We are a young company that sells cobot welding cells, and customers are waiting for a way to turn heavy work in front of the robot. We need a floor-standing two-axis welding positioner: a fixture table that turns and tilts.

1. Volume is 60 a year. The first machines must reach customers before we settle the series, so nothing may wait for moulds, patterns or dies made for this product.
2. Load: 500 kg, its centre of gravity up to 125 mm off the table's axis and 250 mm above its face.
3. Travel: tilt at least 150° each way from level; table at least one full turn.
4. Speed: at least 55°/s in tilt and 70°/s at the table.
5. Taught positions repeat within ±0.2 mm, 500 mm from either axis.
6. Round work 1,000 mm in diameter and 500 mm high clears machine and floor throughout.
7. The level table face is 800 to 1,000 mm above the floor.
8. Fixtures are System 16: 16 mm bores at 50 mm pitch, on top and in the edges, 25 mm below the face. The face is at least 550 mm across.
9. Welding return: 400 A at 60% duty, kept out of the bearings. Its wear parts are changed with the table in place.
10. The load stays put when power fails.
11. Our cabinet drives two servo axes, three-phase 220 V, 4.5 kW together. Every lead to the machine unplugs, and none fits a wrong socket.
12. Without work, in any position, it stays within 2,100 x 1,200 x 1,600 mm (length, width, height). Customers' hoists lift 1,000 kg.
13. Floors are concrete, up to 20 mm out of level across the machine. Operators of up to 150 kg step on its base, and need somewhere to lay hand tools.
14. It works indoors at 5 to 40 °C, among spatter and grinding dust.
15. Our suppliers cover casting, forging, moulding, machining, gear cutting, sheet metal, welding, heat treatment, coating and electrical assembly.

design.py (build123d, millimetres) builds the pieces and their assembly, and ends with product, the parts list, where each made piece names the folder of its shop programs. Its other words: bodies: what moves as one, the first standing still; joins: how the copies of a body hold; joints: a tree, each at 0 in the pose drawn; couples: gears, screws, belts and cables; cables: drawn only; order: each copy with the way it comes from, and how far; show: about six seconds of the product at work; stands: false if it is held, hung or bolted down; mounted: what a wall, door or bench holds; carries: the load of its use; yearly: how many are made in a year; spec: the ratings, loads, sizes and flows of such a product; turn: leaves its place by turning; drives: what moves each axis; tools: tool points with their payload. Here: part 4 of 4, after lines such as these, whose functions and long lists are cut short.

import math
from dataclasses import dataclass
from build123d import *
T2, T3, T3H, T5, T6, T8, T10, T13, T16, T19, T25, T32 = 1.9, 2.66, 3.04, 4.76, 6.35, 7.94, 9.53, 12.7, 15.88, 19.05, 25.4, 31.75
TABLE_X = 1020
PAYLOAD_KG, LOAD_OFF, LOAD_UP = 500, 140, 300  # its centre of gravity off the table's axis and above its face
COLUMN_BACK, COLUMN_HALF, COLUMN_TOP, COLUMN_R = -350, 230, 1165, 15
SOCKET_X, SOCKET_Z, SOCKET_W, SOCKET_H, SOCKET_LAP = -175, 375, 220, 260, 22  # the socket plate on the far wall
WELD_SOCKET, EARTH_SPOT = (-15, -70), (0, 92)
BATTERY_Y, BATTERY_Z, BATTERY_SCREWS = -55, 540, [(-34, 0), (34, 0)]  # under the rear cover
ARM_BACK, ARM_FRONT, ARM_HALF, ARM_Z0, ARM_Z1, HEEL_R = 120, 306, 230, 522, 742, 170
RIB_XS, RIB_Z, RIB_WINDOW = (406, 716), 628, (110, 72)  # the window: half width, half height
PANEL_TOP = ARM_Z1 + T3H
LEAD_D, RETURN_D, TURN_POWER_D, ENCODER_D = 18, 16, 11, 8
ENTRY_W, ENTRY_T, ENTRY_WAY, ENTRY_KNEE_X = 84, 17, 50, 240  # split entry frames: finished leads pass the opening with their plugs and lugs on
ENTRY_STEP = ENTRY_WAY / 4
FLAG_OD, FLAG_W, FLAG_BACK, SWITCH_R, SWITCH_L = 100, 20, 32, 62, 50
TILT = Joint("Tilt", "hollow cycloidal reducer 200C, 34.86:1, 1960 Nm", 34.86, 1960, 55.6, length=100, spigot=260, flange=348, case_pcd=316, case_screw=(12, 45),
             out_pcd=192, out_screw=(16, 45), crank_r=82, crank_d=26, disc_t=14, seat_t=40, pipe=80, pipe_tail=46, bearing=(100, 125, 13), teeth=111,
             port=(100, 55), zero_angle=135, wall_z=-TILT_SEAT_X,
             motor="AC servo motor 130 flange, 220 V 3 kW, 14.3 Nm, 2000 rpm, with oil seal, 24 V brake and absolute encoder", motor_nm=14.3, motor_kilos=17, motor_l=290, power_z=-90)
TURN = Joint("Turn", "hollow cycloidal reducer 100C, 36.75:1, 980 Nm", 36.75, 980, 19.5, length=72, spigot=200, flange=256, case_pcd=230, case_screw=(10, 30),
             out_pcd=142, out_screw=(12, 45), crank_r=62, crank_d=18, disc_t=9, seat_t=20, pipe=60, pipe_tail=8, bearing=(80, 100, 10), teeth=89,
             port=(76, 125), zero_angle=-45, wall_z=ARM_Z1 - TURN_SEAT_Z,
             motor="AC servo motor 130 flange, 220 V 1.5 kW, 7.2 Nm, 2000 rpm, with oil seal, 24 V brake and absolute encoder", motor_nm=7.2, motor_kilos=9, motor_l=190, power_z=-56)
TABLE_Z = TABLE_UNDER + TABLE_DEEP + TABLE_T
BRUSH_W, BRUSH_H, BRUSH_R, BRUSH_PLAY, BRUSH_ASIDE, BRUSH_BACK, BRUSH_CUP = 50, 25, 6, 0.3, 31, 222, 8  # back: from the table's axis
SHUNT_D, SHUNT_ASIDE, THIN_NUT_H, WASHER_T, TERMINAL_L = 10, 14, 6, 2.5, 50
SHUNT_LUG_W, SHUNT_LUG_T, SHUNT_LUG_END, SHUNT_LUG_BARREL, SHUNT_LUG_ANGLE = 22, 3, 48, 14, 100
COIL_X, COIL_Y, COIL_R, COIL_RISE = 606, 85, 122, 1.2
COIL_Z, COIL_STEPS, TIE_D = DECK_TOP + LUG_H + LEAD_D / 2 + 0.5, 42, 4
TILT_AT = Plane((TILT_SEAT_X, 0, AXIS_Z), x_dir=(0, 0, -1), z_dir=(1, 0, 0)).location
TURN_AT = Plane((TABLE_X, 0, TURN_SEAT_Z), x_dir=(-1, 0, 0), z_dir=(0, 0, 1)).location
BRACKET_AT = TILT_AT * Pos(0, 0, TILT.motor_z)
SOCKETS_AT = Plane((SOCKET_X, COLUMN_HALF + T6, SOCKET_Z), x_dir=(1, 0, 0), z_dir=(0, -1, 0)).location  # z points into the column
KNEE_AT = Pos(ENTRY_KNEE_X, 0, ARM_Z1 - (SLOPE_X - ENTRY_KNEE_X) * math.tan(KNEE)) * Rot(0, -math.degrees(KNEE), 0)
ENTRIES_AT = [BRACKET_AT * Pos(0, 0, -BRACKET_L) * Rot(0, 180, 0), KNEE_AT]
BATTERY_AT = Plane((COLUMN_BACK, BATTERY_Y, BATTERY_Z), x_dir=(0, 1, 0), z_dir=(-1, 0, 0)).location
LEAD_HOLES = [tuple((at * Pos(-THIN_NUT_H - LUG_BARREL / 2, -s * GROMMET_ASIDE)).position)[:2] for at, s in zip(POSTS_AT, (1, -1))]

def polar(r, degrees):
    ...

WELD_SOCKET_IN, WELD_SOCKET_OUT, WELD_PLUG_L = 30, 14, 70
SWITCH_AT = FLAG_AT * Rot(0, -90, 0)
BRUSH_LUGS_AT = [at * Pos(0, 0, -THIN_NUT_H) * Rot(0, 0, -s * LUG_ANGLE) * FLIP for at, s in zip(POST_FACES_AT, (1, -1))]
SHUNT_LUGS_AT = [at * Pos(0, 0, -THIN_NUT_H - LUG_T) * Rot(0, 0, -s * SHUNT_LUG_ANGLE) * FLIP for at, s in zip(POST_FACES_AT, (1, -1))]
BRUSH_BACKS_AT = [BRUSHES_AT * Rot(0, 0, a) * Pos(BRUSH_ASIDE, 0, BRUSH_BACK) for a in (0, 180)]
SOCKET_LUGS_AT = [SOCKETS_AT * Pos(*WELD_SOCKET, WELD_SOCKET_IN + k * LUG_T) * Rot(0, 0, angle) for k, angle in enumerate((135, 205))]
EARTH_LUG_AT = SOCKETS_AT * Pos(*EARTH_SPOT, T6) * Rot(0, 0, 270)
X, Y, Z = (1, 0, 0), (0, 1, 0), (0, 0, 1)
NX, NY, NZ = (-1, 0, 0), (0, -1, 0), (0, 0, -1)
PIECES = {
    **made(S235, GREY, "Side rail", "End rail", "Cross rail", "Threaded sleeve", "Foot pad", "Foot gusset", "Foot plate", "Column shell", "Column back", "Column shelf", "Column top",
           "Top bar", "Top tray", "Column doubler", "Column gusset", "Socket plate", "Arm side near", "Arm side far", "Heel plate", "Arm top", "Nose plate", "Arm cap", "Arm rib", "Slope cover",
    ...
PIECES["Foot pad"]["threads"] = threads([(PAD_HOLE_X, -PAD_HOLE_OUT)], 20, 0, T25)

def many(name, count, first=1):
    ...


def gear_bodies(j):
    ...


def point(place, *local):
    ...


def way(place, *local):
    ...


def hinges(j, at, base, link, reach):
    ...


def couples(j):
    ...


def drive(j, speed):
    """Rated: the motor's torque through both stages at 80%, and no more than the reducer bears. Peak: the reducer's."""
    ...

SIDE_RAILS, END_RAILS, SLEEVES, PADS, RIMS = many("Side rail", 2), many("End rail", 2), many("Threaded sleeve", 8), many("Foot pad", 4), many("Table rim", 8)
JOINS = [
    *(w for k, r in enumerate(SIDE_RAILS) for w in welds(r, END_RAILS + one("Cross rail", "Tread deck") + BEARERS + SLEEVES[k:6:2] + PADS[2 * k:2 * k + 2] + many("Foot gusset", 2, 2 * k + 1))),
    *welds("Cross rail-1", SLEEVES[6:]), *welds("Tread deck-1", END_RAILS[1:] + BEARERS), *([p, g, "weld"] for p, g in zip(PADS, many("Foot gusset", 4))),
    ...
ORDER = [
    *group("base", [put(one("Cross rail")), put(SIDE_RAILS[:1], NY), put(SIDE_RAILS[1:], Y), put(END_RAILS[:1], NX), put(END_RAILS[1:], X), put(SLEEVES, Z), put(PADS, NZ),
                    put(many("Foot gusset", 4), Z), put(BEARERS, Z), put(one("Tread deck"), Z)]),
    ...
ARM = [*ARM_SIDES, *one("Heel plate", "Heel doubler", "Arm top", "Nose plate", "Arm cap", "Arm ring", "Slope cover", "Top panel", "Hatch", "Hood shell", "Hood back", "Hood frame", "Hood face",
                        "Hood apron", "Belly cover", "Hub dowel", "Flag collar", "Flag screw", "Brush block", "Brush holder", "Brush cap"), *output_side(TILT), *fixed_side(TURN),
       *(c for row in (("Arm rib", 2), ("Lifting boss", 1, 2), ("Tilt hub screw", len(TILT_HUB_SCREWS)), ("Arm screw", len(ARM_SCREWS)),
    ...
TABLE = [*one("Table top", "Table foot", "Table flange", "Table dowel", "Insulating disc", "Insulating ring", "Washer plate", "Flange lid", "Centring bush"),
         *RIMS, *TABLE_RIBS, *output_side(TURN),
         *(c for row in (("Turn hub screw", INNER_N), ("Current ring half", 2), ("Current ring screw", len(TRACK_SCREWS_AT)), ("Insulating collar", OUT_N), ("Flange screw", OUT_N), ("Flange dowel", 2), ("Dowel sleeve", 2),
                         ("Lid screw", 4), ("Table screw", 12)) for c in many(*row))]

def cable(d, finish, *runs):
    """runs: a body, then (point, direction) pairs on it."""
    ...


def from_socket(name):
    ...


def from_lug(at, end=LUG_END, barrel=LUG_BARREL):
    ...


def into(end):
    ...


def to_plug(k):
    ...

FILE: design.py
LANES = {1: -405, -1: -431}


def through_entry(at, up, s):
    return [(point(at, up * ENTRY_STEP, s * ENTRY_STEP, z), way(at, *NZ)) for z in (ENTRY_T, -T8)]


def through_pipe(s, up, lane_y):
    """Up a lane behind the column and through the rear entry frame; then free, along the tilt pipe and down the upright, to the frame on the knee; then into the beam."""
    rear, knee = through_entry(ENTRIES_AT[0], up, s), through_entry(KNEE_AT, up, s)
    (x, y, z), drop_x, tail = rear[0][0], knee[0][0][0], point(BRACKET_AT, 0, 0, -TILT.pipe_tail)[0]
    lane_x, bend, low = LANES[s], 55, RIB_Z + up * ENTRY_STEP
    column = [((lane_x, lane_y, 520), Z), ((lane_x, lane_y, z - bend), Z), ((lane_x, lane_y - bend, z), NY), ((lane_x, y + x - lane_x, z), NY), *rear, ((tail - 10, y, z), X)]
    arm = [((ARM_BACK, y, z), X), ((drop_x - 8, y, z - 100), NZ), *knee, ((drop_x + 95, y, low), X), ((RIB_XS[0], y, low), X)]
    return column, arm


def return_lead(k, s, approach):
    column, arm = through_pipe(s, 1, 150)
    x, y = LEAD_HOLES[k]
    return cable(RETURN_D, "black rubber", ("frame", from_lug(SOCKET_LUGS_AT[1 - k]), *approach, *column),
                 ("arm", *arm, ((x - 70, y, 640), X), ((x, y, 710), Z), ((x, y, PANEL_TOP + 3), Z), into(from_lug(BRUSH_LUGS_AT[k]))))


def shunt(k):
    """Its bow lets the brush wear by 10."""
    start = [(point(BRUSH_BACKS_AT[k], SHUNT_ASIDE - BRUSH_ASIDE, 0, z), NX) for z in (0, 28)]
    (x, y, z), _ = start[1]
    bend, side = 34, math.copysign(1, y)
    return cable(SHUNT_D, "copper", ("arm", *start, ((x - bend, y + side * bend, z + 4), (0, side, 0.15)), into(from_lug(SHUNT_LUGS_AT[k], SHUNT_LUG_END, SHUNT_LUG_BARREL))))


def turn_lead(d, finish, name, s, beam, plug):
    column, arm = through_pipe(s, -1, 128)
    (x, _, z), _ = from_socket(name)
    return cable(d, finish, ("frame", from_socket(name), ((x - 55, 128, z), NX), ((LANES[s] + 45, 128, z), NX), *column), ("arm", *arm, *beam, to_plug(plug)))


def coil_turn(k):
    """An eighth of a turn of the coiled return lead, which climbs as it winds."""
    r = COIL_R + (LEAD_D / 2 if k // 8 % 2 else -LEAD_D / 2)
    (x, y), (dx, dy) = polar(r, 90 - 45 * k), polar(1, -45 * k)
    return (COIL_X + x, COIL_Y + y, COIL_Z + COIL_RISE * k), (round(dx, 3), round(dy, 3), 0)


def tie_turn(k):
    """A quarter of a turn of the cord that ties the coil up."""
    at = Pos(COIL_X, COIL_Y, COIL_Z + 19 * COIL_RISE) * Rot(0, 0, -45) * Pos(COIL_R, TIE_D * (k / 4 - 1.5))
    (x, z), (dx, dz) = polar(1, 90 * k), polar(1, 90 * k + 90)
    return point(at, x * (LEAD_D + TIE_D), 0, z * (16 * COIL_RISE + (LEAD_D + TIE_D) / 2)), way(at, dx, 0, dz)


# Supplies, all from the cabinet, where each has its breaker or fuse and the two-channel stop circuit removes torque and drops both brakes:
#   tilt drive, 3 x 220 V, 14 A rated, 42 A peak, and its 24 V 1 A brake output: socket "tilt power" (70 A), 4 x 4 + 2 x 1 mm2, to the tilt motor and brake
#   turn drive, 3 x 220 V, 8 A rated, 25 A peak, and its 24 V 1 A brake output: socket "turn power" (30 A), 4 x 1.5 + 2 x 1 mm2, through the tilt pipe to the turn motor and brake
#   encoder inputs, 5 V 0.2 A each: sockets "tilt encoder" and "turn encoder", shielded pairs; the 3.6 V cell keeps both turn counts
#   24 V 0.1 A input: socket "switch", to the home switch, which checks the tilt encoder each time the arm is level
#   earth: from socket "tilt power" to the earth screw, and in both power cables
#   welding return, 500 A at 60% duty: table, current ring, two brushes (20 A/cm2) and their 50 mm2 shunts, 2 x 70 mm2 through the tilt pipe (275 A each, bundled at 40 C),
#     insulated socket, 95 mm2 lead to the source
# The four cables in the tilt pipe are rated for 360 degrees of twist a metre, and take 180 on the 0.72 m between their entry frames.
CABLES = [
    cable(15, "orange rubber", ("frame", from_socket("tilt power"), ((-135, 80, 440), NY), ((-180, 0, 520), Z), into((to_plug(0)[0], NZ)))),
    cable(ENCODER_D, "green rubber", ("frame", from_socket("tilt encoder"), ((-135, 70, 385), NY), ((-205, 0, 385), NX), ((-320, 0, 385), NX), ((-376, 0, 445), Z), to_plug(1))),
    turn_lead(TURN_POWER_D, "orange rubber", "turn power", -1, [((640, 0, 575), X)], 2),
    turn_lead(ENCODER_D, "green rubber", "turn encoder", 1, [((720, 60, 590), X), ((775, 60, 535), NZ), ((775, 60, 497), NZ), ((740, 60, 462), NX), ((710, 30, 462), NY), ((740, 0, 462), X)], 3),
    return_lead(0, -1, [((-345, 158, 256), NX), ((LANES[-1], 150, 342), Z)]),
    return_lead(1, 1, [((-340, 156, 362), NX), ((LANES[1], 152, 427), Z)]),
    cable(5, "grey rubber", ("frame", from_socket("switch"), ((-125, 0, 330), NY), ((-225, -110, 330), NX), ((-330, -110, 330), NX), ((-380, -110, 380), Z), ((-380, -110, 1020), Z),
                             ((-330, -100, 1070), X), ((-175, -25, 1070), X), (point(SWITCH_AT, 0, 0, SWITCH_R + SWITCH_L), NZ))),
    *(cable(3, "red rubber", ("frame", (point(BATTERY_AT, dy, 13, 15), NZ), ((COLUMN_BACK + 20, BATTERY_Y + dy, 465), X), ((x + 9, 20, z + 22), Y), ((x + 9, y, z), Y)))
      for dy, ((x, y, z), _) in ((-8, from_socket("turn encoder")), (8, from_socket("tilt encoder")))),
    cable(4, "#9acd32 rubber", ("frame", (point(EARTH_LUG_AT, 20, 0, 2.5), NZ), ((SOCKET_X + 6, 195, 425), NY), ((SOCKET_X + 31, 195, 434), Y), (point(SOCKETS_AT, 31, 60, 12), Y))),
    shunt(0), shunt(1),
    cable(LEAD_D, "black rubber", ("frame", (point(SOCKETS_AT, *WELD_SOCKET, -WELD_SOCKET_OUT - WELD_PLUG_L), Y), ((-120, 385, 275), (0.9, 0, -0.4)), ((60, 300, 205), X), ((250, 270, 192), X),
                                   ((420, 245, 168), X), *(coil_turn(k) for k in range(COIL_STEPS)))),  # its far end goes on to the welding source
    cable(TIE_D, "black rubber", ("frame", *(tie_turn(k) for k in range(13)))),
]

product = {
    "name": "Two-axis L-type servo welding positioner, 500 kg",
    "yearly": 60,
    "pieces": PIECES,
    "bodies": {"frame": SIDE_RAILS, "arm": ARM, "table": TABLE, **gear_bodies(TILT), **gear_bodies(TURN)},
    "joins": JOINS,
    "joints": hinges(TILT, TILT_AT, "frame", "arm", 180) + hinges(TURN, TURN_AT, "arm", "table", 360),
    "couples": couples(TILT) + couples(TURN),
    "drives": [drive(TILT, 65), drive(TURN, 80)],
    "tools": [{"on": "Table top-1", "at": [TABLE_X + LOAD_OFF, 0, TABLE_Z + LOAD_UP], "payload_kg": PAYLOAD_KG}],  # at the rated load's centre of gravity
    "cables": CABLES,
    "order": ORDER,
    "show": [{"move": {"tilt": 45, "turn": 60}, "seconds": 0.8}, {"move": {"turn": 160}, "seconds": 1.3, "steady": True}, {"move": {"tilt": 90, "turn": 220}, "seconds": 0.8},
             {"move": {"tilt": -90, "turn": 90}, "seconds": 2.8}, {"move": {"tilt": 0, "turn": 0}, "seconds": 1.4}],
    "carries": [{"on": ["Table top-1"], "newtons": round(9.81 * PAYLOAD_KG)}],
    "stands": False,
    "mounted": PADS + many("Floor anchor", 4),
    "spec": {"grams": 800000, "volts": 220, "watts": 4500},
}
